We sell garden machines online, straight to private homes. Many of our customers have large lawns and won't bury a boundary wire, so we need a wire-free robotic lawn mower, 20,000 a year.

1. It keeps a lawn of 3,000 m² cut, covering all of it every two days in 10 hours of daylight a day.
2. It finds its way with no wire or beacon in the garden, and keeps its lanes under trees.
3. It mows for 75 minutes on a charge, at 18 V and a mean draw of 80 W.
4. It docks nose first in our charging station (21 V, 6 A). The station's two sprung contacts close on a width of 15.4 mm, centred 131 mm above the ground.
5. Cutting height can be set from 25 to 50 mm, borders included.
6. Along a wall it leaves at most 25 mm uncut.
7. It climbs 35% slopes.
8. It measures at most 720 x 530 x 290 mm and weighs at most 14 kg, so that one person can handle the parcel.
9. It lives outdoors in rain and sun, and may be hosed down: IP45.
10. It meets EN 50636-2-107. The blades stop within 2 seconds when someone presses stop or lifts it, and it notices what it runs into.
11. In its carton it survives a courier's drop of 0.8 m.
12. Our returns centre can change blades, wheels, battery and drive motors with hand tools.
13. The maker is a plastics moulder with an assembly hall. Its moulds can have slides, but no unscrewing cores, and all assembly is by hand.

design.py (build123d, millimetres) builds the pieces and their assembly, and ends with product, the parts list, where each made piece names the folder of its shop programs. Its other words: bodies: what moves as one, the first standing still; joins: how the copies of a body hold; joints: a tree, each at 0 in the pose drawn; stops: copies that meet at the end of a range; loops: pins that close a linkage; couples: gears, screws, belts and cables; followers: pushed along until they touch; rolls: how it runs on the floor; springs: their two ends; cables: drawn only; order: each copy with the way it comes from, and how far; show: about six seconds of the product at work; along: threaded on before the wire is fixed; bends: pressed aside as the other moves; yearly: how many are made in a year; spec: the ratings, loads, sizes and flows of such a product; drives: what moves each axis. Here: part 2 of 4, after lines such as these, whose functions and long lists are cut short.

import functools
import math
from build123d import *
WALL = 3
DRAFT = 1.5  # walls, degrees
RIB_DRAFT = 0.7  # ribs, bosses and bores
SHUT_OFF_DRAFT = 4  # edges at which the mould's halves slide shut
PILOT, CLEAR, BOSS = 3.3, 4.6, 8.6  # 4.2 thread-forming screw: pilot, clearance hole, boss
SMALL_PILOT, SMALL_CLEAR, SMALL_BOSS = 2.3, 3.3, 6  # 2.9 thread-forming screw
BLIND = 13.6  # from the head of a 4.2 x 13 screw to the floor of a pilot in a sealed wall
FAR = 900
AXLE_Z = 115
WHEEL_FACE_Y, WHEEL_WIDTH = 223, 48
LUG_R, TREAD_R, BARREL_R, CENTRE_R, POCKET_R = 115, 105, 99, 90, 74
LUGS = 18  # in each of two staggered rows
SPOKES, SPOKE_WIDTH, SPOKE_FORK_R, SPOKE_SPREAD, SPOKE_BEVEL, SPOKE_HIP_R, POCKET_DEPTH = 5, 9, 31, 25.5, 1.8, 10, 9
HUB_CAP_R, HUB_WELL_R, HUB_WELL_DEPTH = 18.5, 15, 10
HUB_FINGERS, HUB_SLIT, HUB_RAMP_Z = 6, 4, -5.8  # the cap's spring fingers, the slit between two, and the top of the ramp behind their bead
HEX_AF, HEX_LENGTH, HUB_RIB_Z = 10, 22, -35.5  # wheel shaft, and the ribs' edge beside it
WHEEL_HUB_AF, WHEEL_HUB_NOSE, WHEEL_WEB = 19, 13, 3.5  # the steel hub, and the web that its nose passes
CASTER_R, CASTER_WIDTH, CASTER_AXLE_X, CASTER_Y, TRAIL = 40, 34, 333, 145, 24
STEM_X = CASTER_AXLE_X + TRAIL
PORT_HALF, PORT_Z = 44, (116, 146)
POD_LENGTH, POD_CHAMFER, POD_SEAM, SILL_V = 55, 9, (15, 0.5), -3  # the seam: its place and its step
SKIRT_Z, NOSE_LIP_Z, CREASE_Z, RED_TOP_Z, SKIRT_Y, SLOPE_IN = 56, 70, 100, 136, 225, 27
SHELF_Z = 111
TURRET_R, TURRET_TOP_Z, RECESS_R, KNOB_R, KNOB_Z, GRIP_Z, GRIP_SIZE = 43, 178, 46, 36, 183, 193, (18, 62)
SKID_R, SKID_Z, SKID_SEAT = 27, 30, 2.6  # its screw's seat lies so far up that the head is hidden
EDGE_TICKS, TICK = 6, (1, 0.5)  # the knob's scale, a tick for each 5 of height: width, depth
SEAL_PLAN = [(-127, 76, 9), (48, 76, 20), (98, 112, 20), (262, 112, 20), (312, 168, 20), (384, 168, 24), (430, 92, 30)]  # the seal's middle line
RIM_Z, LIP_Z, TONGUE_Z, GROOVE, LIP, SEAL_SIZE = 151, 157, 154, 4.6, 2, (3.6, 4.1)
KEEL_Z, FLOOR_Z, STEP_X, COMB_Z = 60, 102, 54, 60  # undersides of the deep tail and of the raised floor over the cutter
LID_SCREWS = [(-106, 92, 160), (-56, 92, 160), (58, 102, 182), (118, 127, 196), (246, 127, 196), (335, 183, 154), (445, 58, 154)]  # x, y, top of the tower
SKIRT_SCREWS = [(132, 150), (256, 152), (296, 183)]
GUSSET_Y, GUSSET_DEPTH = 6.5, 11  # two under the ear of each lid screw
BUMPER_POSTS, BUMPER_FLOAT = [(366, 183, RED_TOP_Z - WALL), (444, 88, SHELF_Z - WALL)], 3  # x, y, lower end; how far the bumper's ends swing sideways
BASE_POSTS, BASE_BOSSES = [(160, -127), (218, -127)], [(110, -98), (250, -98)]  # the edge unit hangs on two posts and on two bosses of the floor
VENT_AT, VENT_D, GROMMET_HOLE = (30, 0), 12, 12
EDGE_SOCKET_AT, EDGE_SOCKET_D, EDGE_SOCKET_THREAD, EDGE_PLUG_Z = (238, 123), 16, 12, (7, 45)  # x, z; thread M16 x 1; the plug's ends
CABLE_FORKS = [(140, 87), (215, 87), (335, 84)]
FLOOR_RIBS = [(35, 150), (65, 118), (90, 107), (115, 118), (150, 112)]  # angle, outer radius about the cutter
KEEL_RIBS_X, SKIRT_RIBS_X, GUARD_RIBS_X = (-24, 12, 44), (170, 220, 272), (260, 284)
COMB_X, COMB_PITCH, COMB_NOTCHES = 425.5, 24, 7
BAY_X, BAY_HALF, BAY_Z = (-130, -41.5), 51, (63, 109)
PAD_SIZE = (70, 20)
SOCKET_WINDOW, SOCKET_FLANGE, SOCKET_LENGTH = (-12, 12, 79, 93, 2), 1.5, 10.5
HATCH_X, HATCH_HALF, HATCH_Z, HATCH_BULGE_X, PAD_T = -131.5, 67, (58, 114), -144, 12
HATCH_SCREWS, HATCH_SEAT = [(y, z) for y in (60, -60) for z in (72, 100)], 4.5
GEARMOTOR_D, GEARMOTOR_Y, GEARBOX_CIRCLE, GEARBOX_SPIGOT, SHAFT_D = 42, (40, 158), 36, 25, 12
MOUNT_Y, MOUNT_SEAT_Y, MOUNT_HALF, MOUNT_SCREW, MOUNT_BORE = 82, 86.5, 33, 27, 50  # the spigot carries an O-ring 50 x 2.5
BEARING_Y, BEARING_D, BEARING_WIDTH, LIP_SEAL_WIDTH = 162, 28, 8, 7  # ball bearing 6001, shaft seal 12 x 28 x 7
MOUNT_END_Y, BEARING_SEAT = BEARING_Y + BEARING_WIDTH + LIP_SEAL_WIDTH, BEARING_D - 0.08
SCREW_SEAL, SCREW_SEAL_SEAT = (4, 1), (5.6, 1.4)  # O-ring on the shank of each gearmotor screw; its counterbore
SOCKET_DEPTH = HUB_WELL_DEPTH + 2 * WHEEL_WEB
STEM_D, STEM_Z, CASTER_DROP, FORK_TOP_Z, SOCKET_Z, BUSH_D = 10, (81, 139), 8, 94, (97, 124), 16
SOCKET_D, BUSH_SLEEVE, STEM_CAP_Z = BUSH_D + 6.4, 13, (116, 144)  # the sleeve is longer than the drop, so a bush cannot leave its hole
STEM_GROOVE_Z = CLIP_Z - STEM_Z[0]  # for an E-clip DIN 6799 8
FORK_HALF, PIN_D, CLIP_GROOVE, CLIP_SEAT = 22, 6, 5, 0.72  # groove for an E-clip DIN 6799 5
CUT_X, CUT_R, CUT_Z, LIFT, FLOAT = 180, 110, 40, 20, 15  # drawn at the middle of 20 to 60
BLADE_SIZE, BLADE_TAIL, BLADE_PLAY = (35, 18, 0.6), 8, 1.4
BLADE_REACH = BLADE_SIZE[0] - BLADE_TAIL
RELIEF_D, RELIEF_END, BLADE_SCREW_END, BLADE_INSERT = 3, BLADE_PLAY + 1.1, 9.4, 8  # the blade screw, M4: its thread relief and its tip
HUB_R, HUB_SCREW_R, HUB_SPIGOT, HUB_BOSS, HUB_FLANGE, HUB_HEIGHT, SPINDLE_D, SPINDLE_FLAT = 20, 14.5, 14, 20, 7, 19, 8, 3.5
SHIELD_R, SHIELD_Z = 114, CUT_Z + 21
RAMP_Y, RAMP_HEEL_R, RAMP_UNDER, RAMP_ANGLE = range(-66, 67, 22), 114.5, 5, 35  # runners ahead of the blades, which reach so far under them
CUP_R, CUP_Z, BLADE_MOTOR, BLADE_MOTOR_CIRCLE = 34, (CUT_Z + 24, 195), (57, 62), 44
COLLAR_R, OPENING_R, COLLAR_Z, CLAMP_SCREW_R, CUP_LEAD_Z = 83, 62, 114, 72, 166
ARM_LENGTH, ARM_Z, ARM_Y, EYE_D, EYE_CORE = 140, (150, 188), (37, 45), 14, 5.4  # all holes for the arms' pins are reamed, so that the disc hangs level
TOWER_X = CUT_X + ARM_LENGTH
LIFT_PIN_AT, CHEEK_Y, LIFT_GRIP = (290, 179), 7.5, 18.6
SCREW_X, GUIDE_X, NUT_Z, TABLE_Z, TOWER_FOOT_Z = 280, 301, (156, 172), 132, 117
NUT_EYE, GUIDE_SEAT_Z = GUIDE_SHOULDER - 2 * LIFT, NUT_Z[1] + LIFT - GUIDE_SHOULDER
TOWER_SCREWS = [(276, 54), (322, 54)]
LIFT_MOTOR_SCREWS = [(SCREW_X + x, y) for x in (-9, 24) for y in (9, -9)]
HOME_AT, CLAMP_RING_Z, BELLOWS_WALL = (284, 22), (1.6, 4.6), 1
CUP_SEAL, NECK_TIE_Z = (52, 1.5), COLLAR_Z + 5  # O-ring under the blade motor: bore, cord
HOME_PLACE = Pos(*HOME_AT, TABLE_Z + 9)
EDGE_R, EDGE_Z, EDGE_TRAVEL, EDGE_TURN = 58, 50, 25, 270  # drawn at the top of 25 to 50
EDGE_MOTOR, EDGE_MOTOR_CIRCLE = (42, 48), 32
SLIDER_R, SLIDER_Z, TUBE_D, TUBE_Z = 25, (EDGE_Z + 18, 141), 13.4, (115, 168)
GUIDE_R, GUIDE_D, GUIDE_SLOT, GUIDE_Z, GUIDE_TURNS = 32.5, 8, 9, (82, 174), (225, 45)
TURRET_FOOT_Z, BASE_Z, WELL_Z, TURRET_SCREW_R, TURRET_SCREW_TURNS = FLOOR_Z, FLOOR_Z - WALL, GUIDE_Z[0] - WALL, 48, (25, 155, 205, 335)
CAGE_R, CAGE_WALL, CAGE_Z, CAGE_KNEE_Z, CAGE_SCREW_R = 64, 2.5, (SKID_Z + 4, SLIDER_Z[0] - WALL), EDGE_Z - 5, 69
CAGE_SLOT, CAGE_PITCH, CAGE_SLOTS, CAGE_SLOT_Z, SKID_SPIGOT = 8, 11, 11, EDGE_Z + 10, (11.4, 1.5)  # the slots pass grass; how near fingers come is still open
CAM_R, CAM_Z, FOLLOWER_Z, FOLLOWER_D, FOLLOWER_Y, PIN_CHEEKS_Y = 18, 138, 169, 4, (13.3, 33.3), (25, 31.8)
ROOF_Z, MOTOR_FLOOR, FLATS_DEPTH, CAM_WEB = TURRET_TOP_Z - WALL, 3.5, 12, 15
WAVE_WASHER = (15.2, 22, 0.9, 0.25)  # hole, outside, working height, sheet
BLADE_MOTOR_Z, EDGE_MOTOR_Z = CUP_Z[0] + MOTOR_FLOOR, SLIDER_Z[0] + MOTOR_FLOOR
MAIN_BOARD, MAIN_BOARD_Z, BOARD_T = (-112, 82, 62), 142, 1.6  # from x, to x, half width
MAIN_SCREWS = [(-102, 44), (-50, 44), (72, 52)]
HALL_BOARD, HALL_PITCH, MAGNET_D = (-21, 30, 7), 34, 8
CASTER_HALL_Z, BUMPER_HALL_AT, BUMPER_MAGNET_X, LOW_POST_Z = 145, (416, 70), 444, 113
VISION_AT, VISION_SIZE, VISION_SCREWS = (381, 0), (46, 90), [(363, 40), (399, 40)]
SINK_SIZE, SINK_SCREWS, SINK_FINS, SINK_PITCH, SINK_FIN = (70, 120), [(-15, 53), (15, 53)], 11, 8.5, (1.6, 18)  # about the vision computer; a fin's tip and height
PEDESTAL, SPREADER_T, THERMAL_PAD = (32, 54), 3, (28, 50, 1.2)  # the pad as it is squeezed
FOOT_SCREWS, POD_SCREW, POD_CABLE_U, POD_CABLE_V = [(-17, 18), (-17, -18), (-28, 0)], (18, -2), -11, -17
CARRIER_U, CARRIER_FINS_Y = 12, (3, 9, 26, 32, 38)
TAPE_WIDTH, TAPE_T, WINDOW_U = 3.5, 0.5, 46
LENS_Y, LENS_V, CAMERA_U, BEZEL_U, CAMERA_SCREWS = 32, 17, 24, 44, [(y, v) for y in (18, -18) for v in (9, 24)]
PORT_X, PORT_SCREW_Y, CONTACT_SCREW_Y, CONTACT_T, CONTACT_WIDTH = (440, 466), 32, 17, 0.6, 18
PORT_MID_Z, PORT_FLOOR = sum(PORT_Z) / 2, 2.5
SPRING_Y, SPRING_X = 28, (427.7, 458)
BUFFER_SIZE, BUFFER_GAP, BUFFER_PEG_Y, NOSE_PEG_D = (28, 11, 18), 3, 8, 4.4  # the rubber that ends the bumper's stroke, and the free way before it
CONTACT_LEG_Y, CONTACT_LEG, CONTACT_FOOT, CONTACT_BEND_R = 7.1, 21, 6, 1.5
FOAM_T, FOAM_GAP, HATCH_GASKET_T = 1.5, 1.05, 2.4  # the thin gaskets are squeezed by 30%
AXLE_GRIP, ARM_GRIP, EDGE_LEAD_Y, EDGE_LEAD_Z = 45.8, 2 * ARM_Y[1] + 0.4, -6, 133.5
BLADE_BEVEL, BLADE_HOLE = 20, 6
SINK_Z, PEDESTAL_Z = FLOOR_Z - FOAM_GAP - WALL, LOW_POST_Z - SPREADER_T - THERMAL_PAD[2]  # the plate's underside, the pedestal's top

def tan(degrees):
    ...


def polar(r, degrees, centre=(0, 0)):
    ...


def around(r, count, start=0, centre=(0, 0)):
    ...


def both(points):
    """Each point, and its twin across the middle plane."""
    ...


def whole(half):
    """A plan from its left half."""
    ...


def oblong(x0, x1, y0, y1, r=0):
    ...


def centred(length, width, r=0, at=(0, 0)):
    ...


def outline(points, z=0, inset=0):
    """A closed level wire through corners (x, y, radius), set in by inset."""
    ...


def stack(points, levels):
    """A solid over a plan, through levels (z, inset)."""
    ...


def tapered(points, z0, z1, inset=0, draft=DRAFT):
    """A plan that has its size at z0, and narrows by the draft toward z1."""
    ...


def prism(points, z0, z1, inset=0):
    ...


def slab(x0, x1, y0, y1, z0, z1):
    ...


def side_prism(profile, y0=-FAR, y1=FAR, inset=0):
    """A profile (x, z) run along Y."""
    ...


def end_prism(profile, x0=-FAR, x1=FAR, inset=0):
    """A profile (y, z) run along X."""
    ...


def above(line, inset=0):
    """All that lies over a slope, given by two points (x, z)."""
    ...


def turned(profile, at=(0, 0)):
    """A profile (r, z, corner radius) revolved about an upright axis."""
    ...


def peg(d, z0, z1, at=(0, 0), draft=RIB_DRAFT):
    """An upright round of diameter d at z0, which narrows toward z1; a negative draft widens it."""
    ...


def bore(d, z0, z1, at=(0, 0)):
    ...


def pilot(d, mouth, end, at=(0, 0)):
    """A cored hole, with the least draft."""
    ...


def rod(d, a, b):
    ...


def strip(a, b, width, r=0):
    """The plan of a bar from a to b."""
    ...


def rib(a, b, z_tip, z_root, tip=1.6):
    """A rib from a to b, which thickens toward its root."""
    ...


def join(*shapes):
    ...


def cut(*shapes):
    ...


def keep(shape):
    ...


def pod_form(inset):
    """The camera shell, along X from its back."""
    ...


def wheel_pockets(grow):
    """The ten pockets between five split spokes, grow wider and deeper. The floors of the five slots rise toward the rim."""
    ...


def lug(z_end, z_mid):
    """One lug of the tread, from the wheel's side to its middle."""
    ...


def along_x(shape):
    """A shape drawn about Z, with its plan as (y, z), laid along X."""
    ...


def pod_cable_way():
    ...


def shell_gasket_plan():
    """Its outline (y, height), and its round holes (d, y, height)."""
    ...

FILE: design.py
def make_shell_gasket():
    """Seals the lead and the two posts between the foot and the shell."""
    plan, holes = shell_gasket_plan()
    with BuildPart() as part:
        add(prism(plan, 0, FOAM_T))
        cut(prism(pod_cable_way(), -1, 3), *[bore(d, -1, 3, at) for d, *at in holes])
    return part.part


def foot_side_holes():
    return [along_x(prism(pod_cable_way(), -4, 1)), *[along_x(pilot(PILOT, CARRIER_U, 0, (y, POD_SCREW[1]))) for y in (POD_SCREW[0], -POD_SCREW[0])]]


def make_camera_shell():
    with BuildPart() as part:
        add(pod_form(0))
        cut(slab(-1, POD_SEAM[0], -FAR, FAR, -FAR, FAR) - Pos(-POD_SEAM[1], 0, 0) * pod_form(POD_SEAM[1]))
        cut(pod_form(WALL), pod_form(2) & slab(BEZEL_U, FAR, -FAR, FAR, -FAR, FAR))
        for y in (POD_SCREW[0], -POD_SCREW[0]):
            join(along_x(peg(BOSS + 5, 1, CARRIER_U, (y, POD_SCREW[1]))))
            cut(along_x(peg(BOSS + 0.3, -1, CARRIER_U + 1, (y, POD_SCREW[1]))))
        cut(along_x(prism(pod_cable_way(), -1, 4)), along_x(prism(shell_gasket_plan()[0], -1, FOAM_GAP, -0.4)))
    return part.part


def window_plan():
    return oblong(-46, 46, LENS_V - 14, LENS_V + 13, 6)


def make_camera_bezel():
    with BuildPart() as part:
        add(pod_form(2.1) & slab(BEZEL_U, BEZEL_U + WALL, -FAR, FAR, -FAR, FAR))
        join(along_x(tapered(oblong(-51, 51, SILL_V - 1.3, SILL_V + 1.3), BEZEL_U + 1, POD_LENGTH - 1, 0, RIB_DRAFT)))  # sill
        cut(along_x(prism(window_plan(), WINDOW_U, BEZEL_U + 4, -1)))
        cut(*[along_x(bore(17, BEZEL_U - 1, BEZEL_U + 4, (y, LENS_V))) for y in (LENS_Y, -LENS_Y)])
    return part.part


def make_window_tape():
    """Double-sided foam, which lets glass and plastic move on each other."""
    with BuildPart() as part:
        extrude(Face(outline(window_plan()), [outline(window_plan(), 0, TAPE_WIDTH)]), TAPE_T, dir=(0, 0, 1))
    return part.part


def make_camera_carrier():
    """Die-cast plate that holds the stereo module and spreads its heat, about Z."""
    height = CAMERA_U - CARRIER_U
    with BuildPart() as part:
        add(tapered(oblong(-43, 43, -9, 28, 4), 0, WALL, 0, 3))
        for at in CAMERA_SCREWS:
            join(peg(6.6, 1, height, at, 2))
            cut(peg(2.6, height + 1, 2, at, 1))
        join(*[tapered(oblong(y - 1.2, y + 1.2, -6, 26), 1, height - 3, 0, 2) for fin in CARRIER_FINS_Y for y in (fin, -fin)])
        cut(*[bore(CLEAR, -1, 4, (y, POD_SCREW[1])) for y in (POD_SCREW[0], -POD_SCREW[0])])
    return part.part


# ---- Charging port
def port_plan():
    return oblong(-PORT_HALF, PORT_HALF, PORT_Z[0] - PORT_MID_Z, PORT_Z[1] - PORT_MID_Z, 3)


def make_charging_port():
    """A cup about Z, with a hollow tongue between the two contacts."""
    depth = PORT_X[1] - PORT_X[0]
    tongue = oblong(-7, 7, -14, 14)
    with BuildPart() as part:
        add(tapered(port_plan(), depth, 0, 0, 1))
        cut(tapered(port_plan(), depth + 1, PORT_FLOOR, 2.2, 1))
        join(tapered(tongue, 1, depth - 1, 0, 1))
        cut(tapered(oblong(-4.6, 4.6, -11, 11), -1, depth - 3.4, 0, 1))
        cut(*[bore(CLEAR, -1, 4, (s * PORT_SCREW_Y, 0)) for s in (1, -1)], *[bore(3.4, -1, 4, (s * CONTACT_SCREW_Y, 0)) for s in (1, -1)])
    return part.part


def make_charging_contact():
    """A bent strip: its foot lies on z = 0, its leg stands beside the tongue."""
    t, r = CONTACT_T, CONTACT_BEND_R
    x0, x1 = CONTACT_LEG_Y - CONTACT_SCREW_Y, CONTACT_FOOT
    with BuildPart() as part:
        add(side_prism([(x1, 0), (x1, t), (x0 + t, t, r), (x0 + t, CONTACT_LEG), (x0, CONTACT_LEG), (x0, 0, r + t)], -CONTACT_WIDTH / 2, CONTACT_WIDTH / 2))
        cut(bore(3.4, -1, 2))
    return part.part


def tub_side(z):
    """How far the tub's outside lies within the seal's line at a height."""
    return GROOVE / 2 + LIP - WALL + (RIM_Z - z) * tan(DRAFT)


@functools.cache
def tub_form(inset):
    top, low = RIM_Z + 10 * inset, KEEL_Z + inset
    with BuildPart() as form:
        add(stack(whole(SEAL_PLAN), [(low, tub_side(low) + inset), (top, tub_side(top) + inset)]))
        cut(side_prism([(STEP_X - 3, 20), (STEP_X + 2, FLOOR_Z), (FAR, FLOOR_Z), (FAR, 20)], inset=-inset))
        cut(peg(2 * (COLLAR_R + inset), 90, COLLAR_Z - WALL + inset, (CUT_X, 0), 10))
        if inset:  # the battery's tunnel
            cut(tapered(oblong(-150, BAY_X[1] + 1 + inset, -BAY_HALF - inset - 0.6, BAY_HALF + inset + 0.6, 2), 55, BAY_Z[1] + inset, 0, 1))
    return form.part


def bay_plan():
    return oblong(-BAY_HALF, BAY_HALF, *BAY_Z, 2.5)


def along_y(shape, side):
    """A shape drawn about Z, laid along the axle on the left (1) or right (-1)."""
    return Plane((0, 0, AXLE_Z), x_dir=(1, 0, 0), z_dir=(0, side, 0)) * shape


def mount_screws():
    return [(x, y) for x in (MOUNT_SCREW, -MOUNT_SCREW) for y in (MOUNT_SCREW, -MOUNT_SCREW)]


def tub_rear_holes():
    """The battery bay, the window for its socket, and the pilots of the hatch screws."""
    bay = along_x(tapered(bay_plan(), -140, BAY_X[1], -0.1, 0.6))
    return [bay, along_x(tapered(oblong(*SOCKET_WINDOW), BAY_X[1] - 1, BAY_X[1] + 6)),
        *[along_x(pilot(PILOT, HATCH_X - 1, HATCH_X - HATCH_SEAT + BLIND, at)) for at in HATCH_SCREWS]]


def tub_side_holes(side):
    holes = [along_y(peg(MOUNT_BORE + 0.6, MOUNT_Y, 68), side), *[along_y(pilot(PILOT, MOUNT_Y + 1, MOUNT_SEAT_Y - BLIND, at), side) for at in mount_screws()]]
    x, z = EDGE_SOCKET_AT
    return holes + [rod(EDGE_SOCKET_D + 0.3, (x, -105, z), (x, -112, z))] * (side < 0)


def tub_front_holes():
    return [along_x(bore(GROMMET_HOLE, 423, 432, (0, PORT_MID_Z))),
        *[along_x(pilot(PILOT, PORT_X[0] + 1, 428.5, (y, PORT_MID_Z))) for y in (PORT_SCREW_Y, -PORT_SCREW_Y)]]


def tower_hollows():
    """The deep wells that the lid screws go up."""
    return [peg(9.2, z - WALL, RIM_Z - WALL - 1, (x, y), -RIB_DRAFT) for x, y, z in both(LID_SCREWS)]


def hangers():
    """Posts that hang from the rim: x, y, lower end."""
    return [*[(x, y, RED_TOP_Z) for x, y in both(SKIRT_SCREWS)], *both(BUMPER_POSTS), *[(x, y, FLOOR_Z) for x, y in BASE_POSTS]]


def hanger_holes():
    return [turned([(0, z - 1), (PILOT / 2 - 0.07, z - 1), (PILOT / 2 + 0.06, z + 12), (2, z + 13), (2 + (RIM_Z - z) * 0.012, RIM_Z + 1), (0, RIM_Z + 1)],
        (x, y)) for x, y, z in hangers()]


def hall_places():
    """Each Hall board: two over the caster stems, two behind the bumper's magnets."""
    return [*[Pos(STEM_X, s * CASTER_Y, CASTER_HALL_Z) * Rot(0, 0, 180) for s in (1, -1)],
        *[Pos(BUMPER_HALL_AT[0], s * BUMPER_HALL_AT[1], LOW_POST_Z) * Rot(0, 0, -90 * s) for s in (1, -1)]]


def hall_screws(places):
    return [tuple((place * Pos(x, 0, 0)).position) for place in places for x in (-HALL_PITCH / 2, HALL_PITCH / 2)]


def tub_rim():
    """The rim with its ears, the towers that stand on them and the posts that hang from them."""
    plan, under, edge = whole(SEAL_PLAN), RIM_Z - WALL, -GROOVE / 2 - LIP
    line, shapes = outline(plan), [stack(plan, [(under, edge + 0.1), (RIM_Z, edge), (LIP_Z, edge + 0.2)])]
    for x, y, z in [*both(LID_SCREWS), *hangers()]:
        root = line.distance_to_with_closest_points(Vector(x, y))[1]
        way = (Vector(x, y) - root).normalized()
        shapes.append(prism(strip(root - way * 6, Vector(x, y) + way * 7.4, 14.8, 7), under, RIM_Z))
        if (x, y, z) in hangers():
            foot = z + 1 if (x, y) in BASE_POSTS else max(z + WALL + 0.4, RIM_Z - 26)
            shapes += [peg(BOSS, z, RIM_Z - 1, (x, y), -0.5), rib(root - way * 4, (x, y), foot, RIM_Z - 1, 2)]
        else:
            reach, low, ear = (Vector(x, y) - root).length + 2, under - GUSSET_DEPTH, Plane(root, x_dir=way, z_dir=(0, 0, 1))
            wedge = side_prism([(-4, low), (0, low), (reach, under), (reach, RIM_Z), (-4, RIM_Z)], -20, 20)
            shapes.append(peg(13.2, z, RIM_Z - 1, (x, y), -RIB_DRAFT))
            shapes += [ear * (rib((-3.5, v), (reach - 1, v), low, RIM_Z - 1, 1.4) & wedge) for v in (GUSSET_Y, -GUSSET_Y)]
    for x, y, z in both(BUMPER_POSTS):  # shoulders over the bumper, wider than its holes
        half = BOSS / 2 + BUMPER_FLOAT + 2
        shapes += [rib((x, y - half), (x, y + half), z + WALL + 0.3, RIM_Z - 1, 1.8), prism(centred(8, 2 * half + 2, 2, (x, y)), under, RIM_Z)]
    return shapes


def tub_pads():
    """What stands out from the walls: for the hatch, the motor mounts, the port, and the bumper's springs and buffer."""
    shapes = [along_x(tapered(bay_plan(), -123, BAY_X[0], -2.8, 1)), *[along_x(peg(BOSS, -123, HATCH_X, at)) for at in HATCH_SCREWS]]
    for side in (1, -1):
        shapes += [along_y(peg(MOUNT_BORE + 8.6, 72, MOUNT_Y - 2), side), *[along_y(peg(BOSS, 72, MOUNT_Y, at), side) for at in mount_screws()]]
        shapes += [along_x(peg(BOSS, 427, PORT_X[0], (side * PORT_SCREW_Y, PORT_MID_Z))),
            *[along_x(peg(NOSE_PEG_D, 426, SPRING_X[0] + 7, (side * y, SHELF_Z - WALL / 2))) for y in (SPRING_Y, BUFFER_PEG_Y)]]
    return shapes


def tub_ribs():
    """Floor ribs, caster sockets, cable forks, and the comb under the nose."""
    root = FLOOR_Z + WALL - 1
    shapes = [rib(polar(COLLAR_R - 2, a, (CUT_X, 0)), polar(r, a, (CUT_X, 0)), COLLAR_Z - 1, root, 2) for k, r in FLOOR_RIBS for a in (k, -k)]
    shapes += [rib((x, -69.5), (x, 69.5), KEEL_Z + 18, KEEL_Z + 2, 2) for x in KEEL_RIBS_X]
    shapes += [rib((x - 4, y + s * 5.5), (x + 4, y + s * 5.5), root + 21, root) for x, y in both(CABLE_FORKS) for s in (1, -1)]
    for x, y in both([(STEM_X, CASTER_Y)]):
        shapes += [peg(SOCKET_D, FLOOR_Z + 1, z, (x, y)) for z in SOCKET_Z]
        shapes += [rib((x, y), (x, math.copysign(164, y)), STEM_CAP_Z[0] - 1, root, 2), rib((x, y), (x, math.copysign(60, y)), STEM_CAP_Z[0] - 1, root, 2)]
    half = COMB_PITCH * COMB_NOTCHES // 2
    comb = rib((COMB_X, -half), (COMB_X, half), COMB_Z, FLOOR_Z + 1, 2.2)
    return shapes + [comb.cut(*[end_prism([(y - 8, COMB_Z - 2), (y + 8, COMB_Z - 2), (y + 4, COMB_Z + 12), (y - 4, COMB_Z + 12)])
        for y in range(COMB_PITCH // 2 - half, half, COMB_PITCH)])]


def tub_bosses():
    """The bosses for boards, lift tower, clamp ring, edge unit and heat sink, and their pilots."""
    floor, bosses, pilots = FLOOR_Z + WALL, [], []
    for at in around(CLAMP_SCREW_R, 6, 0, (CUT_X, 0)):
        bosses.append(peg(SMALL_BOSS + 0.4, COLLAR_Z - 1, SHIELD_Z + WALL + LIFT + FLOAT + 0.5, at))
        pilots.append(pilot(SMALL_PILOT, COLLAR_Z + 1, 101.5, at))
    for x, y, z, root in [*[(x, y, MAIN_BOARD_Z, floor if x > STEP_X else BAY_Z[1] + WALL) for x, y in both(MAIN_SCREWS)],
        *[(x, y, TOWER_FOOT_Z, floor) for x, y in both(TOWER_SCREWS)]]:
        bosses.append(peg(BOSS - 0.6, z, root - 1, (x, y), -0.5))
        pilots.append(pilot(PILOT, z + 1, root + 0.5, (x, y)))
    for x, y, z in [*hall_screws(hall_places()), *[(x, y, LOW_POST_Z) for x, y in both(VISION_SCREWS)]]:
        bosses.append(peg(SMALL_BOSS, z, floor - 1, (x, y), -RIB_DRAFT))
        pilots += [pilot(SMALL_PILOT, z + 1, z - 9, (x, y)), *[peg(3.2, FLOOR_Z - 1, z - 11.5, (x, y))] * (z > LOW_POST_Z)]
    for x, y, head in [*[(x, y, BASE_Z) for x, y in BASE_BOSSES], *[(VISION_AT[0] + x, y, SINK_Z) for x, y in both(SINK_SCREWS)]]:  # blind, from below
        bosses.append(peg(BOSS, floor - 1, head + BLIND + 2, (x, y)))
        pilots.append(pilot(PILOT, FLOOR_Z - 1, head + BLIND, (x, y)))
    return bosses, pilots


def make_chassis_tub():
    plan, (bosses, pilots) = whole(SEAL_PLAN), tub_bosses()
    groove = stack(plan, [(RIM_Z, -GROOVE / 2), (LIP_Z + 1, -GROOVE / 2 - 0.2)]) - stack(plan, [(RIM_Z - 1, GROOVE / 2), (LIP_Z + 2, GROOVE / 2 + 0.25)])
    with BuildPart() as part:
        join(tub_form(0), *tub_rim(), *tub_pads())
        cut(tub_form(WALL), groove, bore(2 * OPENING_R, 100, 120, (CUT_X, 0)), prism(centred(*PEDESTAL, 3, VISION_AT), 100, 108, -0.5))
        join(*tub_ribs(), *bosses)
        cut(*pilots, *tower_hollows(), *hanger_holes(), *[bore(CLEAR, z - 4, z + 1, (x, y)) for x, y, z in both(LID_SCREWS)],
            *[bore(BUSH_D - 0.1, 90, 130, at) for at in both([(STEM_X, CASTER_Y)])], bore(VENT_D, KEEL_Z - 1, KEEL_Z + 4, VENT_AT),
            *tub_rear_holes(), *tub_side_holes(1), *tub_side_holes(-1), *tub_front_holes())
    return part.part


def make_lid_seal():
    """Sponge cord; the lid's wall presses it by a good quarter."""
    half, plan = SEAL_SIZE[0] / 2, whole(SEAL_PLAN)
    with BuildPart() as part:
        add(stack(plan, [(0, -half), (SEAL_SIZE[1] - 1, -half + 0.1), (SEAL_SIZE[1], -half + 0.7)]))
        cut(stack(plan, [(-1, half + 0.03), (SEAL_SIZE[1] - 1, half - 0.1), (SEAL_SIZE[1] + 0.5, half - 1)]))
    return part.part


def make_heat_sink():
    """Hangs under the nose in the open air; its hollow pedestal reaches through the floor to the vision computer. z = 0 is the plate's underside."""
    (length, width), (tip, height), top = SINK_SIZE, SINK_FIN, PEDESTAL_Z - SINK_Z
    pocket = tapered(centred(*PEDESTAL, 3), -1, top - WALL, WALL, 3)
    fins = [tapered(centred(length - 2, tip, at=(0, SINK_PITCH * (k - SINK_FINS // 2))), -height, top - 1, 0, -2) for k in range(SINK_FINS)]
    with BuildPart() as part:
        add(tapered(centred(length, width, 6), 0, WALL, 0, 2))
        join(tapered(centred(*PEDESTAL, 3), WALL - 1, top, 0, 2), *[peg(BOSS, WALL - 1, WALL + FOAM_GAP, at, 3) for at in both(SINK_SCREWS)])
        cut(pocket, *[peg(CLEAR, -1, 6, at, -2) for at in both(SINK_SCREWS)])
        room = slab(-FAR, FAR, -FAR, FAR, -FAR, 1).fuse(tapered(centred(*PEDESTAL, 3), 0, top - 1, 1.5, 2))
        join(*[fin & room for fin in fins])
    return part.part


def make_sink_gasket():
    with BuildPart() as part:
        extrude(Face(outline(centred(*PEDESTAL, 3), 0, -6), [outline(centred(*PEDESTAL, 3), 0, -1)]), FOAM_T, dir=(0, 0, 1))
    return part.part


def hatch_form(inset):
    """The hatch's bulge, about Z, which points to the rear; its plan is (y, height)."""
    depth = HATCH_X - HATCH_BULGE_X
    return stack(oblong(-52, 52, 65, 107, 12), [(WALL - 0.5 - inset * 1.2, inset * 0.2), (depth - inset, 7 + inset * 0.4)])


def make_battery_hatch():
    with BuildPart() as part:
        add(tapered(oblong(-HATCH_HALF, HATCH_HALF, *HATCH_Z, 8), 0, WALL, 0, 20))
        join(hatch_form(0), *[peg(BOSS, 1, HATCH_SEAT, at, 3) for at in HATCH_SCREWS])
        cut(hatch_form(WALL), *[pilot(CLEAR, HATCH_SEAT + 1, -1, at) for at in HATCH_SCREWS])
    return part.part


def make_hatch_gasket():
    with BuildPart() as part:
        extrude(Face(outline(bay_plan(), 0, -3.2), [outline(bay_plan(), 0, 0)]), HATCH_GASKET_T, dir=(0, 0, 1))
    return part.part


def make_battery_pad():
    with BuildPart() as part:
        with BuildSketch():
            RectangleRounded(*PAD_SIZE, 4)
        extrude(amount=PAD_T)
    return part.part


# ---- Wheel drives
def make_motor_mount():
    """Carries the gearmotor, the wheel bearing and its seal, which the four screws' washers lap; z is the distance from the middle plane."""
    face, flange = GEARMOTOR_Y[1], MOUNT_SEAT_Y - 1
    with BuildPart() as part:
        add(tapered(oblong(-MOUNT_HALF, MOUNT_HALF, -MOUNT_HALF, MOUNT_HALF, 6), MOUNT_Y, flange))
        join(peg(MOUNT_BORE, MOUNT_Y + 1, MOUNT_Y - 6), peg(52, flange - 1, BEARING_Y), peg(BEARING_D + 6.6, BEARING_Y - 1, MOUNT_END_Y))
        join(*[peg(9, BEARING_Y - 1, MOUNT_END_Y, at) for at in around(GEARBOX_CIRCLE / 2, 4, 45)],
            *[peg(BOSS, flange - 1, MOUNT_SEAT_Y, at, 3) for at in mount_screws()])
        gusset = rib((24, 0), (MOUNT_HALF - 1, 0), 140, flange - 1, 1.6) - above(((23, 142), (MOUNT_HALF, flange)))
        join(*[Rot(0, 0, 90 * k) * gusset for k in range(4)])
        cut(peg(45.6, MOUNT_Y - 7, face), bore(GEARBOX_SPIGOT + 0.1, face - 1, BEARING_Y + 1))
        cut(turned([(0, BEARING_Y), (BEARING_SEAT / 2, BEARING_Y), (BEARING_SEAT / 2, MOUNT_END_Y - 0.6), (BEARING_SEAT / 2 + 0.6, MOUNT_END_Y + 0.5),
            (0, MOUNT_END_Y + 0.5)]))
        cut(*[pilot(4.5, MOUNT_END_Y + 1, face - 1, at) for at in around(GEARBOX_CIRCLE / 2, 4, 45)],
            *[pilot(CLEAR, MOUNT_SEAT_Y + 1, MOUNT_Y - 1, at) for at in mount_screws()])
        cut(*[bore(SCREW_SEAL_SEAT[0], MOUNT_END_Y - SCREW_SEAL_SEAT[1], MOUNT_END_Y + 1, at) for at in around(GEARBOX_CIRCLE / 2, 4, 45)])
    return part.part


def centre_form(inset):
    """The wheel centre's drum: z = 0 is its face. The step takes the tread's side."""
    return turned([(0, -inset), (CENTRE_R - 0.2 - inset, -inset), (CENTRE_R - inset, -4 - inset), (BARREL_R - 0.8 - inset, -4 - inset),
        (BARREL_R - inset, -WHEEL_WIDTH - inset), (0, -WHEEL_WIDTH - inset)])


def tread_keys():
    key = tapered(oblong(BARREL_R - 2.5, BARREL_R + 1.8, -1.7, 1.7), -WHEEL_WIDTH, -9, 0, 0.6)
    return [Rot(0, 0, 360 * k / LUGS) * key for k in range(LUGS)]


def hexagon(af):
    return around(af / math.sqrt(3), 6)

def wheel_hub_form():
    with BuildPart() as form:
        add(prism(hexagon(WHEEL_HUB_AF), -SOCKET_DEPTH - HEX_LENGTH, -HUB_WELL_DEPTH - WHEEL_WEB))
        join(bore(WHEEL_HUB_NOSE, -SOCKET_DEPTH, -HUB_WELL_DEPTH))
    return form.part


def make_wheel_hub():
    """Sintered steel, in the wheel's frame. The wheel screw clamps its nose, and no plastic."""
    with BuildPart() as part:
        add(wheel_hub_form())
        cut(prism(hexagon(HEX_AF + 0.1), -SOCKET_DEPTH - HEX_LENGTH - 1, -SOCKET_DEPTH), bore(6.4, -SOCKET_DEPTH - 1, 0))
    return part.part


def make_wheel_centre():
    """Moulded round its hub."""
    web = -HUB_WELL_DEPTH - WHEEL_WEB
    ribs = [rib(polar(7, a), polar(BARREL_R, a), -WHEEL_WIDTH - 1, 0, 1.7) for a in range(90 + 180 // SPOKES, 450, 360 // SPOKES)]  # behind the face
    with BuildPart() as part:
        add(centre_form(0))
        cut(wheel_pockets(0), centre_form(WALL).cut(wheel_pockets(2.6), *ribs))
        cut(turned([(0, HUB_RIB_Z), (30, HUB_RIB_Z), (CENTRE_R, -WHEEL_WIDTH - 0.5), (0, -WHEEL_WIDTH - 0.5)]))
        join(peg(2 * HUB_CAP_R - 0.5, -1, web), peg(WHEEL_HUB_AF + 7.5, web + 1, -SOCKET_DEPTH - HEX_LENGTH), *tread_keys())
        cut(turned([(0, -HUB_WELL_DEPTH), (HUB_WELL_R - 0.1, -HUB_WELL_DEPTH), (HUB_WELL_R, -8.4), (HUB_WELL_R + 0.4, -7.6), (HUB_WELL_R + 0.4, -6.4),
            (HUB_WELL_R, HUB_RAMP_Z), (HUB_WELL_R + 0.1, 1), (0, 1)]))  # groove for the cap's bead
        cut(wheel_hub_form())
    return part.part


def make_tread():
    mid = -WHEEL_WIDTH / 2
    with BuildPart() as part:
        add(turned([(0, 0), (TREAD_R - 0.6, 0), (TREAD_R, mid + 3), (TREAD_R + 2.5, mid + 1.5), (TREAD_R + 2.6, mid), (TREAD_R + 2.5, mid - 1.5),
            (TREAD_R, mid - 3), (TREAD_R - 0.6, -WHEEL_WIDTH), (0, -WHEEL_WIDTH)]))
        for k in range(LUGS):
            join(Rot(0, 0, 90 + 360 * k / LUGS) * lug(-0.8, mid), Rot(0, 0, 90 + 360 * (k + 0.5) / LUGS) * lug(0.8 - WHEEL_WIDTH, mid))
        cut(centre_form(0), *tread_keys())
    return part.part


def hub_cap_form():
    """The cap with its skirt whole."""
    r = HUB_WELL_R - 0.05
    with BuildPart() as part:
        with BuildSketch(Plane.XZ):
            add(Face(outline([(0, 2.6), (HUB_CAP_R - 1.2, 2.2, 1), (HUB_CAP_R, 0), (r + 0.05, 0), (r - 0.05, HUB_RAMP_Z), (r + 0.4, -6.45), (r + 0.4, -7.4),
                (r - 0.5, -9), (r - 1.5, -9), (r - 1.7, 0), (0, 0.4)])))
        revolve(axis=Axis.Z)
    return part.part


def make_hub_cap():
    slit = tapered(centred(2 * WALL, HUB_SLIT, at=(HUB_WELL_R, 0)), 0, -HUB_WELL_DEPTH, draft=-SHUT_OFF_DRAFT)
    with BuildPart() as part:
        add(hub_cap_form())
        with PolarLocations(0, HUB_FINGERS):
            cut(slit)
    return part.part


# ---- Casters
def fork_form(inset):
    """The fork about its stem; the wheel trails toward -x."""
    return tapered(oblong(-TRAIL - 30, 16, -FORK_HALF - 0.8, FORK_HALF + 0.8, 7), 25 - inset, FORK_TOP_Z - 4 - inset, inset, 0.8)


def fork_trim():
    return side_prism([(-70, 10), (-70, CASTER_R - 4), (-TRAIL - 9, CASTER_R - 4, 3), (-TRAIL - 4, CASTER_R - 9, 3), (-TRAIL + 6, CASTER_R - 9, 3), (14, 70, 3),
        (40, 70), (40, 10)], -60, 60)


def fork_back():
    return side_prism([(-70, 20), (-TRAIL - 12, 20), (-16, 100), (-70, 100)], -60, 60)


def make_caster_fork():
    """Moulded round its stem."""
    with BuildPart() as part:
        add(fork_form(0))
        cut(fork_form(3.6), fork_trim(), fork_back())
        join(peg(STEM_D + 7.4, FORK_TOP_Z - 6, FORK_TOP_Z), peg(STEM_D + 7.4, FORK_TOP_Z - 6, STEM_Z[0] - 2))
        join(rib((0, -19.5), (0, 19.5), 80, FORK_TOP_Z - 6, 2.4))
        cut(Pos(0, 0, STEM_Z[0]) * make_caster_stem(), rod(PIN_D + 0.05, (-TRAIL, -30, CASTER_R), (-TRAIL, 30, CASTER_R)))
    return part.part


def make_caster_half():
    """Half of a caster wheel; two are welded at z = 0."""
    half, r, wall = CASTER_WIDTH / 2, CASTER_R, 3.5
    with BuildPart() as part:
        with BuildSketch(Plane.XZ):
            add(Face(outline([(r, 0), (r - 0.5, half - 1, 12), (8, half - 0.5), (7, half + 1.5), (PIN_D / 2 + 0.08, half + 1.5), (PIN_D / 2 + 0.26, 0),
                (6.2, 0), (6.5, half - 0.5 - wall, 1), (r - 0.5 - wall, half - 1 - wall, 12 - wall), (r - wall, 0)])))
        revolve(axis=Axis.Z)
        join(*[rib(polar(5, a), polar(r - 2, a), 0.5, 14, 1.8) & turned([(0, 0), (r - 1, 0), (r - 1.5, half - 2, 11), (0, half - 2)])
            for a in range(0, 360, 60)])
        for pin, socket in zip(around(22, 2, 60), around(22, 2, -60)):  # locate the halves on each other
            join(peg(6.2, 0, half - 3.5, pin, -RIB_DRAFT), peg(3, 1, -3, pin, 2), peg(6.2, 0, half - 3.5, socket, -RIB_DRAFT))
            cut(pilot(3, -1, 10, socket))
    return part.part


def make_caster_stem():
    r, length, groove = STEM_D / 2 - 0.015, STEM_Z[1] - STEM_Z[0], STEM_GROOVE_Z
    with BuildPart() as part:
        with BuildSketch(Plane.XZ):
            Polygon((0, 0), (r - 0.5, 0), (r, 0.5), (r, groove), (4, groove), (4, groove + 1.05), (r, groove + 1.05), (r, length - 0.5), (r - 0.5, length),
                (0, length), align=None)
        revolve(axis=Axis.Z)
    return part.part


def headed_pin(grip):
    """A pin whose head bears on z = 0, with a groove for an E-clip at -grip."""
    r = PIN_D / 2 - 0.02
    with BuildPart() as part:
        with BuildSketch(Plane.XZ):
            Polygon((0, 2), (4.6, 2), (5, 1.6), (5, 0), (r, 0), (r, -grip), (CLIP_GROOVE / 2, -grip), (CLIP_GROOVE / 2, -grip - 0.75), (r, -grip - 0.75),
                (r, -grip - 2.5), (r - 0.5, -grip - 3), (0, -grip - 3), align=None)
        revolve(axis=Axis.Z)
    return part.part


def make_caster_axle():
    return headed_pin(AXLE_GRIP)


def make_arm_pin():
    return headed_pin(ARM_GRIP)


# ---- Lift
def cup_r(z):
    return CUP_R + (z - CUP_Z[0]) * tan(RIB_DRAFT)


def cup_slot(reach=40):
    """The level slot in which the lift pin follows the arms' swing."""
    x, z, r = LIFT_PIN_AT[0] - CUT_X, LIFT_PIN_AT[1], PIN_D / 2 + 0.05
    swing = ARM_LENGTH - math.sqrt(ARM_LENGTH ** 2 - (LIFT + FLOAT) ** 2)
    return side_prism(oblong(x - swing - r - 0.3, x + r + 0.3, z - r, z + r, r - 0.05), -10, reach)


def pin_holes(places, d=PIN_D):
    """Holes along Y, at (x, z)."""
    return [rod(d, (x, -50, z), (x, 50, z)) for x, z in places]


def cup_notch():
    """The way out for the motor's lead."""
    return tapered(oblong(-CUP_R - 6, 8 - CUP_R, -4, 4), CUP_LEAD_Z, CUP_Z[1] + 1, 0, -3)


def motor_cup_moulding():
    """Holds the blade motor, hangs on the arms, and on the lift pin with its forked tongue."""
    low, top = CUP_Z
    reach = LIFT_PIN_AT[0] - CUT_X + 7
    with BuildPart() as part:
        add(peg(2 * CUP_R, low, top, draft=-RIB_DRAFT))
        join(prism([(20, -22), (20, 22), (reach - 34, 9.5), (reach - 34, -9.5)], top - WALL, top))
        join(*[rib((30, side * CHEEK_Y), (reach, side * CHEEK_Y), NUT_Z[1] + 0.6, top, 3) for side in (1, -1)])
        cut(peg(2 * (CUP_R - 3.4), low + MOTOR_FLOOR, top + 1, draft=-RIB_DRAFT), bore(25, low - 1, low + 5))
        cut(*[bore(4.5, low - 1, low + 5, at) for at in around(BLADE_MOTOR_CIRCLE / 2, 6)], cup_slot(), cup_notch())
        r, cord = CUP_SEAL[0] / 2, CUP_SEAL[1]
        cut(turned([(r, BLADE_MOTOR_Z - 0.76 * cord), (r + 1.35 * cord, BLADE_MOTOR_Z - 0.76 * cord), (r + 1.4 * cord, BLADE_MOTOR_Z + 0.5),
            (r - 0.05, BLADE_MOTOR_Z + 0.5)]))  # groove for the O-ring
    return part.part


def make_motor_cup():
    with BuildPart() as part:
        add(motor_cup_moulding())
        cut(*pin_holes((0, z) for z in ARM_Z))
    return part.part


def lift_arm_moulding():
    """A U of two rails, about its pivot on the tower."""
    y0, y1 = ARM_Y
    mid = (y0 + y1) / 2
    frame = [(-ARM_LENGTH, mid + 2), (19, mid + 2, 5), (19, -mid - 2, 5), (-ARM_LENGTH, -mid - 2), (-ARM_LENGTH, 2 - mid), (15, 2 - mid, 2), (15, mid - 2, 2),
        (-ARM_LENGTH, mid - 2)]
    with BuildPart() as part:
        add(stack(frame, [(-6, 0.15), (0, 0), (6, 0.15)]))
        for side in (1, -1):
            join(slab(-ARM_LENGTH, 0, side * (y0 + 0.3), side * (y1 + 1.5), -1.4, 1.4) - slab(-ARM_LENGTH - 1, 7 - ARM_LENGTH, -FAR, FAR, -2, 2) - slab(-7, 1,
                -FAR, FAR, -2, 2))
            join(*[rod(EYE_D, (x, side * y0, 0), (x, side * y1, 0)) for x in (0, -ARM_LENGTH)])
        cut(*pin_holes([(0, 0), (-ARM_LENGTH, 0)], EYE_CORE))
    return part.part


def make_lift_arm():
    with BuildPart() as part:
        add(lift_arm_moulding())
        cut(*pin_holes([(0, 0), (-ARM_LENGTH, 0)]))
    return part.part


def tower_room(inset):
    """The room under the tower's table."""
    return end_prism([(-33.4 + inset, 100), (33.4 - inset, 100), (32.9 - inset, TABLE_Z - inset), (-32.9 + inset, TABLE_Z - inset)])


def lift_tower_moulding():
    x0, x1, table, top = 263, TOWER_X + 12, TABLE_Z + WALL, ARM_Z[1] + 9
    with BuildPart() as part:
        add(tapered(oblong(x0, x1, -36.9, 36.9), TOWER_FOOT_Z, top, 0, 0.55))
        cut(side_prism([(x0 - 1, table + 5), (x0 + 10, table + 5), (TOWER_X - 10, top + 1), (x0 - 1, top + 1)], -50, 50))
        cut(tapered(oblong(x0 - 5, x1 - 3.8, -32.8, 32.8), table, top + 1, 0, -0.55))
        join(prism(oblong(x0 + 4, x1 - 2, -61, 61, 5), TOWER_FOOT_Z, TOWER_FOOT_Z + WALL))
        cut(tower_room(0))
        join(peg(11.5, table - 1, GUIDE_SEAT_Z, (GUIDE_X, 0)))
        for x, y, z in hall_screws([HOME_PLACE]):
            join(peg(SMALL_BOSS, z, table - 1, (x, y), -RIB_DRAFT))
            cut(pilot(SMALL_PILOT, z + 1, TABLE_Z - 1, (x, y)))
        cut(bore(6, TABLE_Z - 1, table + 10, (GUIDE_X, 0)), bore(11, TABLE_Z - 1, table + 1, (SCREW_X, 0)))
        cut(*[bore(3.4, TABLE_Z - 1, table + 1, at) for at in LIFT_MOTOR_SCREWS],
            *[bore(CLEAR, TOWER_FOOT_Z - 1, TOWER_FOOT_Z + 4, at) for at in both(TOWER_SCREWS)])
    return part.part


def make_lift_tower():
    with BuildPart() as part:
        add(lift_tower_moulding())
        cut(*pin_holes((TOWER_X, z) for z in ARM_Z))
    return part.part


def float_slot(reach=6):
    """The lift pin lies at the foot of this slot, and rises in it when the disc rides over a bump."""
    x, z, r = LIFT_PIN_AT[0] - SCREW_X, LIFT_PIN_AT[1] - NUT_Z[1], PIN_D / 2
    return side_prism(oblong(x - r - 0.1, x + r + 0.1, z - r, z + FLOAT + r, r), -6, reach)


def make_lift_nut():
    """About the lead screw, with a Tr8 x 2 thread, an eye for the guide, a slotted horn and a wing for the home magnet; z = 0 is the top of its plate."""
    depth, guide, magnet = NUT_Z[0] - NUT_Z[1], (GUIDE_X - SCREW_X, 0), (HOME_AT[0] - SCREW_X, HOME_AT[1])
    horn, top = LIFT_PIN_AT[0] - SCREW_X, LIFT_PIN_AT[1] - NUT_Z[1] + FLOAT + PIN_D
    with BuildPart() as part:
        add(prism([(-10, -11, 3), (guide[0] + 7, -11, 3), (guide[0] + 7, 11, 3), (magnet[0] + 7, 13, 3), (magnet[0] + 7, magnet[1] + 7, 5),
            (magnet[0] - 7, magnet[1] + 7, 5), (-10, 11, 3)], -WALL, 0))
        join(peg(13.4, -1, depth), peg(11.6, -1, -NUT_EYE, guide), rib((0, 0), guide, -NUT_EYE, -1, 2.6), peg(SMALL_BOSS + 0.6, -1, -7, magnet),
            *[tapered(oblong(horn - 5.7, horn + 5.7, y - 1.5, y + 1.5), -1, top, 0, 0.55) for y in (3.9, -3.9)])
        cut(bore(8, depth - 1, 1), bore(6.1, depth - 1, 1, guide), pilot(SMALL_PILOT, -7.5, 1, magnet), float_slot())
    return part.part


def make_lift_pin():
    return headed_pin(LIFT_GRIP)


def ribbon(path, thickness):
    """The outline of a wall that follows a path of corners (x, y, radius)."""
    spots, sides = [Vector(*p[:2]) for p in path], ([], [])
    for k, p in enumerate(spots):
        come, go = (p - spots[k - 1] if k else spots[1] - p).normalized(), (spots[k + 1] - p if k < len(path) - 1 else p - spots[k - 1]).normalized()
        out, turn, r = Vector(-come.Y - go.Y, come.X + go.X) * (thickness / 2 / (1 + come.dot(go))), math.copysign(thickness / 2,
            come.cross(go).Z), (*path[k], 0)[2]
        for side, s in zip(sides, (1, -1)):
            side.append((p.X + s * out.X, p.Y + s * out.Y, r and r - s * turn))
    return [*sides[0], *reversed(sides[1])]


def bellows_waves():
    neck = cup_r(COLLAR_Z + 4) + BELLOWS_WALL / 2
    return [(OPENING_R + 1, 1), (60.5, 1, 1.6), (58, -11, 1.6), (53.5, -11, 1.6), (51, 1, 1.6), (46.5, 1, 1.6), (44, -11, 1.6), (39.5, -11, 1.6), (neck, -2, 3),
        (neck + 0.1, 9)]


def make_bellows():
    """Closes the floor round the cup, which its neck grips; z = 0 is the floor's collar. Of 45 Shore A, it bears 4 N of the cutter's 13 at most."""
    with BuildPart() as part:
        with BuildSketch(Plane.XZ):
            add(Face(outline(ribbon(bellows_waves(), BELLOWS_WALL))))
        revolve(axis=Axis.Z)
        join(bore(2 * (CLAMP_SCREW_R + 7), 0, 2) - bore(2 * OPENING_R, -1, 3))
        cut(*[bore(6.4, -1, 3, at) for at in around(CLAMP_SCREW_R, 6)])
    return part.part


def make_clamp_ring():
    low, top = CLAMP_RING_Z
    with BuildPart() as part:
        with BuildSketch(Plane.XZ):
            Polygon((OPENING_R + 2, low), (CLAMP_SCREW_R + 8, low), (CLAMP_SCREW_R + 7.9, top), (OPENING_R + 4.6, top), (OPENING_R + 4.5, 8),
                (OPENING_R + 2.2, 8), align=None)
        revolve(axis=Axis.Z)
        with PolarLocations(CLAMP_SCREW_R, 6):
            add(peg(6, 2, 0))
            add(bore(SMALL_CLEAR, -1, 6), mode=Mode.SUBTRACT)
    return part.part


def shield_path():
    return [(HUB_BOSS / 2 + 1.5, WALL / 2), (SHIELD_R - 9, WALL / 2, 8), (SHIELD_R - 1.5, -15)]


def ramp_half():
    return RAMP_Y[-1] + 6


def runner(y):
    """One of the runners that lift the floating cutter over a bump before the blades meet it, and comb the grass into them."""
    low = CUT_Z - RAMP_UNDER - SHIELD_Z
    root, heel = (math.sqrt(r ** 2 - (abs(y) - 1.2) ** 2) for r in (SHIELD_R - 14, RAMP_HEEL_R))
    toe = heel + 5 - low / tan(RAMP_ANGLE)
    profile = [(root, 1), (root, 0), (heel - 0.2, -17), (heel, low, 1.5), (heel + 5, low, 6), (toe, 0), (toe, 1)]
    return rib((root - 2, y), (toe + 2, y), low - 1, 2, 2.2) & side_prism(profile, y - 5, y + 5)


def make_blade_shield():
    """z = 0 is its underside at the middle. In front, a flat nose with runners takes the skirt's place."""
    runners, half = [runner(y) for y in RAMP_Y], ramp_half()
    toes = [(shape.bounding_box().max.X + 2, y) for shape, y in zip(runners, RAMP_Y)]
    with BuildPart() as part:
        with BuildSketch(Plane.XZ):
            add(Face(outline(ribbon(shield_path(), WALL))))
        revolve(axis=Axis.Z)
        cut(tapered(oblong(60, 2 * SHIELD_R, -half, half), 0, -20, 0, -SHUT_OFF_DRAFT))
        join(prism([(55, -half), (toes[0][0] - 5, -half), *toes, (toes[-1][0] - 5, half), (55, half)], 0, WALL), *runners)
        join(*[rib(polar(32, a), polar(SHIELD_R - 16, a), -4, 1, 2) for a in range(15, 360, 30)])
        with PolarLocations(BLADE_MOTOR_CIRCLE / 2, 3):
            add(bore(4.5, -1, 4), mode=Mode.SUBTRACT)
        with PolarLocations(BLADE_MOTOR_CIRCLE / 2, 3, 60):  # clear of the screws that hold the motor alone
            add(bore(9, -1, 4), mode=Mode.SUBTRACT)
    return part.part


def disc(cut_r, ribs):
    """A blade disc: z = 0 is its underside."""
    pivot = cut_r - BLADE_REACH
    with BuildPart() as part:
        with BuildSketch(Plane.XZ):
            Polygon((HUB_SPIGOT / 2 + 0.05, 0), (pivot + 9.5, 0), (pivot + 9.3, 7), (pivot + 7.1, 7), (pivot + 6.9, WALL), (HUB_SPIGOT / 2 + 0.05, WALL),
                align=None)
        revolve(axis=Axis.Z)
        for k in range(ribs):
            join(rib(polar(HUB_R + 2, 360 * (k + 0.5) / ribs), polar(pivot + 8, 360 * (k + 0.5) / ribs), 6.5, 2, 2))
        with PolarLocations(pivot, 3):
            add(peg(10.4, 2, BLADE_INSERT + 0.5))
            add(bore(5, -1, BLADE_INSERT + 1), mode=Mode.SUBTRACT)
        with PolarLocations(HUB_SCREW_R, 3, 60):
            add(bore(4.5, -1, 4), mode=Mode.SUBTRACT)
    return part.part


def make_main_disc():
    return disc(CUT_R, 12)


def make_edge_disc():
    return disc(EDGE_R, 3)


def flatted(d, flat, z0, z1):
    """A round with a flat toward +x."""
    return bore(d, z0, z1) - slab(flat, d, -d, d, z0 - 1, z1 + 1)


def make_disc_hub():
    """z = 0 is the end of its spigot."""
    flange = WALL + HUB_FLANGE
    with BuildPart() as part:
        with BuildSketch(Plane.XZ):
            Polygon((0, 0), (HUB_SPIGOT / 2 - 0.4, 0), (HUB_SPIGOT / 2, 0.4), (HUB_SPIGOT / 2, WALL), (HUB_R, WALL), (HUB_R, flange), (HUB_BOSS / 2, flange),
                (HUB_BOSS / 2, HUB_HEIGHT - 0.5), (HUB_BOSS / 2 - 0.5, HUB_HEIGHT), (0, HUB_HEIGHT), align=None)
        revolve(axis=Axis.Z)
        cut(flatted(SPINDLE_D, SPINDLE_FLAT, -1, HUB_HEIGHT + 1))
        with PolarLocations(HUB_SCREW_R, 3, 60):
            add(bore(4, 0, flange + 1), mode=Mode.SUBTRACT)
    return part.part


def blade_plan():
    return oblong(-BLADE_TAIL, BLADE_REACH, -BLADE_SIZE[1] / 2, BLADE_SIZE[1] / 2, 1)


def make_blade():
    length, width, t = BLADE_SIZE
    bevel = t / tan(BLADE_BEVEL)
    with BuildPart() as part:
        with BuildSketch(Plane.YZ.offset(-BLADE_TAIL)):
            Polygon((-width / 2, 0), (width / 2, 0), (width / 2 - bevel, t), (bevel - width / 2, t), align=None)
        extrude(amount=length)
        keep(prism(blade_plan(), -1, 2))
        cut(bore(BLADE_HOLE, -1, 2))
    return part.part


def make_blade_screw():
    """A shoulder screw, M4; the blade lies on z = 0."""
    with BuildPart() as part:
        with BuildSketch(Plane.XZ):
            Polygon((0, -2.4), (4.4, -2.4), (5, -1.8), (5, 0), (2.75, 0), (2.75, BLADE_PLAY), (RELIEF_D / 2, BLADE_PLAY), (RELIEF_D / 2, RELIEF_END),
                (2, RELIEF_END), (2, BLADE_SCREW_END - 0.4), (1.6, BLADE_SCREW_END), (0, BLADE_SCREW_END), align=None)
        revolve(axis=Axis.Z)
        cut(prism(hexagon(2.5), -3, -0.6))
    return part.part


def cage_screws():
    return around(CAGE_SCREW_R, 4, 45)


def cage_ears(z0, z1):
    """They narrow from the joint between cage and shield, z0."""
    plan = [(CAGE_R - 2, -5.5), (CAGE_SCREW_R + 5.5, -5.5, 5.4), (CAGE_SCREW_R + 5.5, 5.5, 5.4), (CAGE_R - 2, 5.5)]
    return [Rot(0, 0, a) * tapered(plan, z0, z1) for a in range(45, 360, 90)]


def make_edge_shield():
    """The cage's roof, under the slider; z is the height above the lawn."""
    low, top = CAGE_Z[1], SLIDER_Z[0]
    with BuildPart() as part:
        with BuildSketch(Plane.XZ):
            Polygon((HUB_BOSS / 2 + 1.5, low), (CAGE_R, low), (CAGE_R - 0.1, top - 1), (CAGE_R - 1, top), (HUB_BOSS / 2 + 1.5, top), align=None)
        revolve(axis=Axis.Z)
        join(*cage_ears(low, top), *[peg(10.4, top - 1, low + BLADE_INSERT + 0.5, at) for at in cage_screws()])
        join(*[rib(polar(HUB_R + 2, a), polar(CAGE_R - CAGE_WALL - 0.3, a), low - 3.5, low + 1, 2) for a in range(30, 360, 60)])  # their ends centre the cage
        with PolarLocations(CAGE_SCREW_R, 4, 45):
            add(bore(5, low - 1, low + 10), mode=Mode.SUBTRACT)
        with PolarLocations(EDGE_MOTOR_CIRCLE / 2, 3):
            add(bore(4.5, low - 1, top + 1), mode=Mode.SUBTRACT)
        with PolarLocations(EDGE_MOTOR_CIRCLE / 2, 3, 60):  # these lie round the heads of the screws that hold the motor alone
            add(bore(7.4, low - 1, top + 1), mode=Mode.SUBTRACT)
    return part.part


def cage_bowl():
    """The cage's outside, from its middle to its rim, and its inside, back again."""
    (low, top), inner = CAGE_Z, CAGE_R - CAGE_WALL
    return ([(0, low), (SKID_R, low), (CAGE_R - 0.6, CAGE_KNEE_Z, 3), (CAGE_R, top)],
        [(inner, top), (inner - 0.5, CAGE_KNEE_Z + 2.5, 1), (SKID_R, low + 7), (SKID_R - 7, low + WALL), (0, low + WALL)])


def cage_slots():
    """Fore-and-aft slots through floor and wall; a cross rib and the middle plate stay."""
    stays = [tapered(centred(WALL + 0.6, 3 * CAGE_R), CAGE_SLOT_Z + 1, CAGE_Z[0] - 2, 0, RIB_DRAFT), peg(2 * SKID_R, CAGE_Z[0] + WALL, CAGE_Z[0] - 2)]
    ways = [tapered(centred(3 * CAGE_R, CAGE_SLOT, at=(0, CAGE_PITCH * (k - CAGE_SLOTS // 2))), CAGE_Z[0] - 1, CAGE_SLOT_Z, 0, 0.55) for k in range(CAGE_SLOTS)]
    return [slot for way in ways for slot in way.cut(*stays).solids()]


def make_edge_cage():
    """Shuts the edge blades in at every height, as it rides with the slider; z is the height above the lawn."""
    (low, top), (outside, inside), (spigot, depth) = CAGE_Z, cage_bowl(), SKID_SPIGOT
    with BuildPart() as part:
        with BuildSketch(Plane.XZ):
            add(Face(outline([*outside, *inside])))
        revolve(axis=Axis.Z)
        cut(*cage_slots())
        join(*cage_ears(top, top - WALL), peg(spigot + 4.6, low + 1, low + depth + WALL), peg(10.4, low + 1, low + depth + BLADE_INSERT + 0.5))
        cut(bore(spigot + 0.2, low - 1, low + depth), bore(5, low, EDGE_Z), *[bore(4.5, top - 4, top + 1, at) for at in cage_screws()])
    return part.part


def make_edge_skid():
    """The dish under the cage, which stands still and lifts the slider over a bump; z = 0 is its underside."""
    rim, (spigot, depth) = CAGE_Z[0] - SKID_Z, SKID_SPIGOT
    with BuildPart() as part:
        with BuildSketch(Plane.XZ):
            add(Face(outline([(2.2, SKID_SEAT), (4.5, SKID_SEAT), (4.6, 0), (10, 0, 10), (SKID_R, 2), (SKID_R - 0.1, rim), (spigot / 2 + 0.05, rim),
                (spigot / 2, rim + depth), (2.35, rim + depth)])))
        revolve(axis=Axis.Z)
    return part.part


# ---- Edge height setting, about the turret's axis
def turret_form(inset):
    r, top = TURRET_R - inset, TURRET_TOP_Z - inset
    return turned([(0, TURRET_FOOT_Z - inset), (r + 0.4, TURRET_FOOT_Z - inset), (r - 0.4, top - 3 + inset / 2), (r - 3.4 + inset / 2, top), (0, top)])


def guides():
    return [polar(GUIDE_R, a) for a in GUIDE_TURNS]


def turret_screws():
    return [polar(TURRET_SCREW_R, a) for a in TURRET_SCREW_TURNS]


def turret_pin_way(reach=44):
    """The hole that the follower pin is pressed in through."""
    return rod(6, (0, 37, FOLLOWER_Z), (0, reach, FOLLOWER_Z))


def turret_notch():
    """The way for the motor's lead, open below, and under the guard."""
    return tapered(oblong(36, 48, EDGE_LEAD_Y, 11), TURRET_FOOT_Z - 1, RED_TOP_Z - 1)


def make_turret():
    top, (width, depth) = TURRET_TOP_Z, TICK
    with BuildPart() as part:
        add(turret_form(0))
        join(peg(WAVE_WASHER[0] - 0.3, top - 1, top + 0.6))  # centres the wave washer
        for a, at in zip(TURRET_SCREW_TURNS, turret_screws()):
            join(peg(BOSS, TURRET_FOOT_Z, BASE_Z + BLIND + 2, at), tapered(strip(polar(TURRET_R - 1, a), at, 5.5), TURRET_FOOT_Z, BASE_Z + BLIND + 2))
            cut(pilot(PILOT, TURRET_FOOT_Z - 1, BASE_Z + BLIND, at))
        cut(turret_form(WALL), bore(10.2, top - 4, top + 1), turret_pin_way(), turret_notch())
        for a, at in zip(GUIDE_TURNS, guides()):  # hold the rods' upper ends
            join(peg(GUIDE_D + 4.4, TUBE_Z[1], top - 1.5, at, -RIB_DRAFT), rib(at, polar(TURRET_R - 2.5, a), TUBE_Z[1], ROOF_Z, 4))
        seat = [(TUBE_Z[1] - 0.1, -0.6), (TUBE_Z[1] + 0.5, -0.08), (ROOF_Z - 0.5, -0.02)]  # the first is round, the second a slot toward it
        cut(turned([(0, seat[0][0]), *[(GUIDE_D / 2 - inset, z) for z, inset in seat], (0, seat[-1][0])], guides()[0]),
            Rot(0, 0, GUIDE_TURNS[1]) * stack(centred(GUIDE_SLOT, GUIDE_D, GUIDE_D / 2 - 0.1, (GUIDE_R, 0)), seat))
        cut(*[prism(strip(polar(KNOB_R + 0.6, a), polar(TURRET_R, a), width), top - depth, top + 1)
            for a in range(-90, EDGE_TURN - 89, EDGE_TURN // (EDGE_TICKS - 1))])
    return part.part


def well_form(inset):
    return peg(2 * (TURRET_R + 0.3 - inset), FLOOR_Z + inset, WELL_Z + inset)
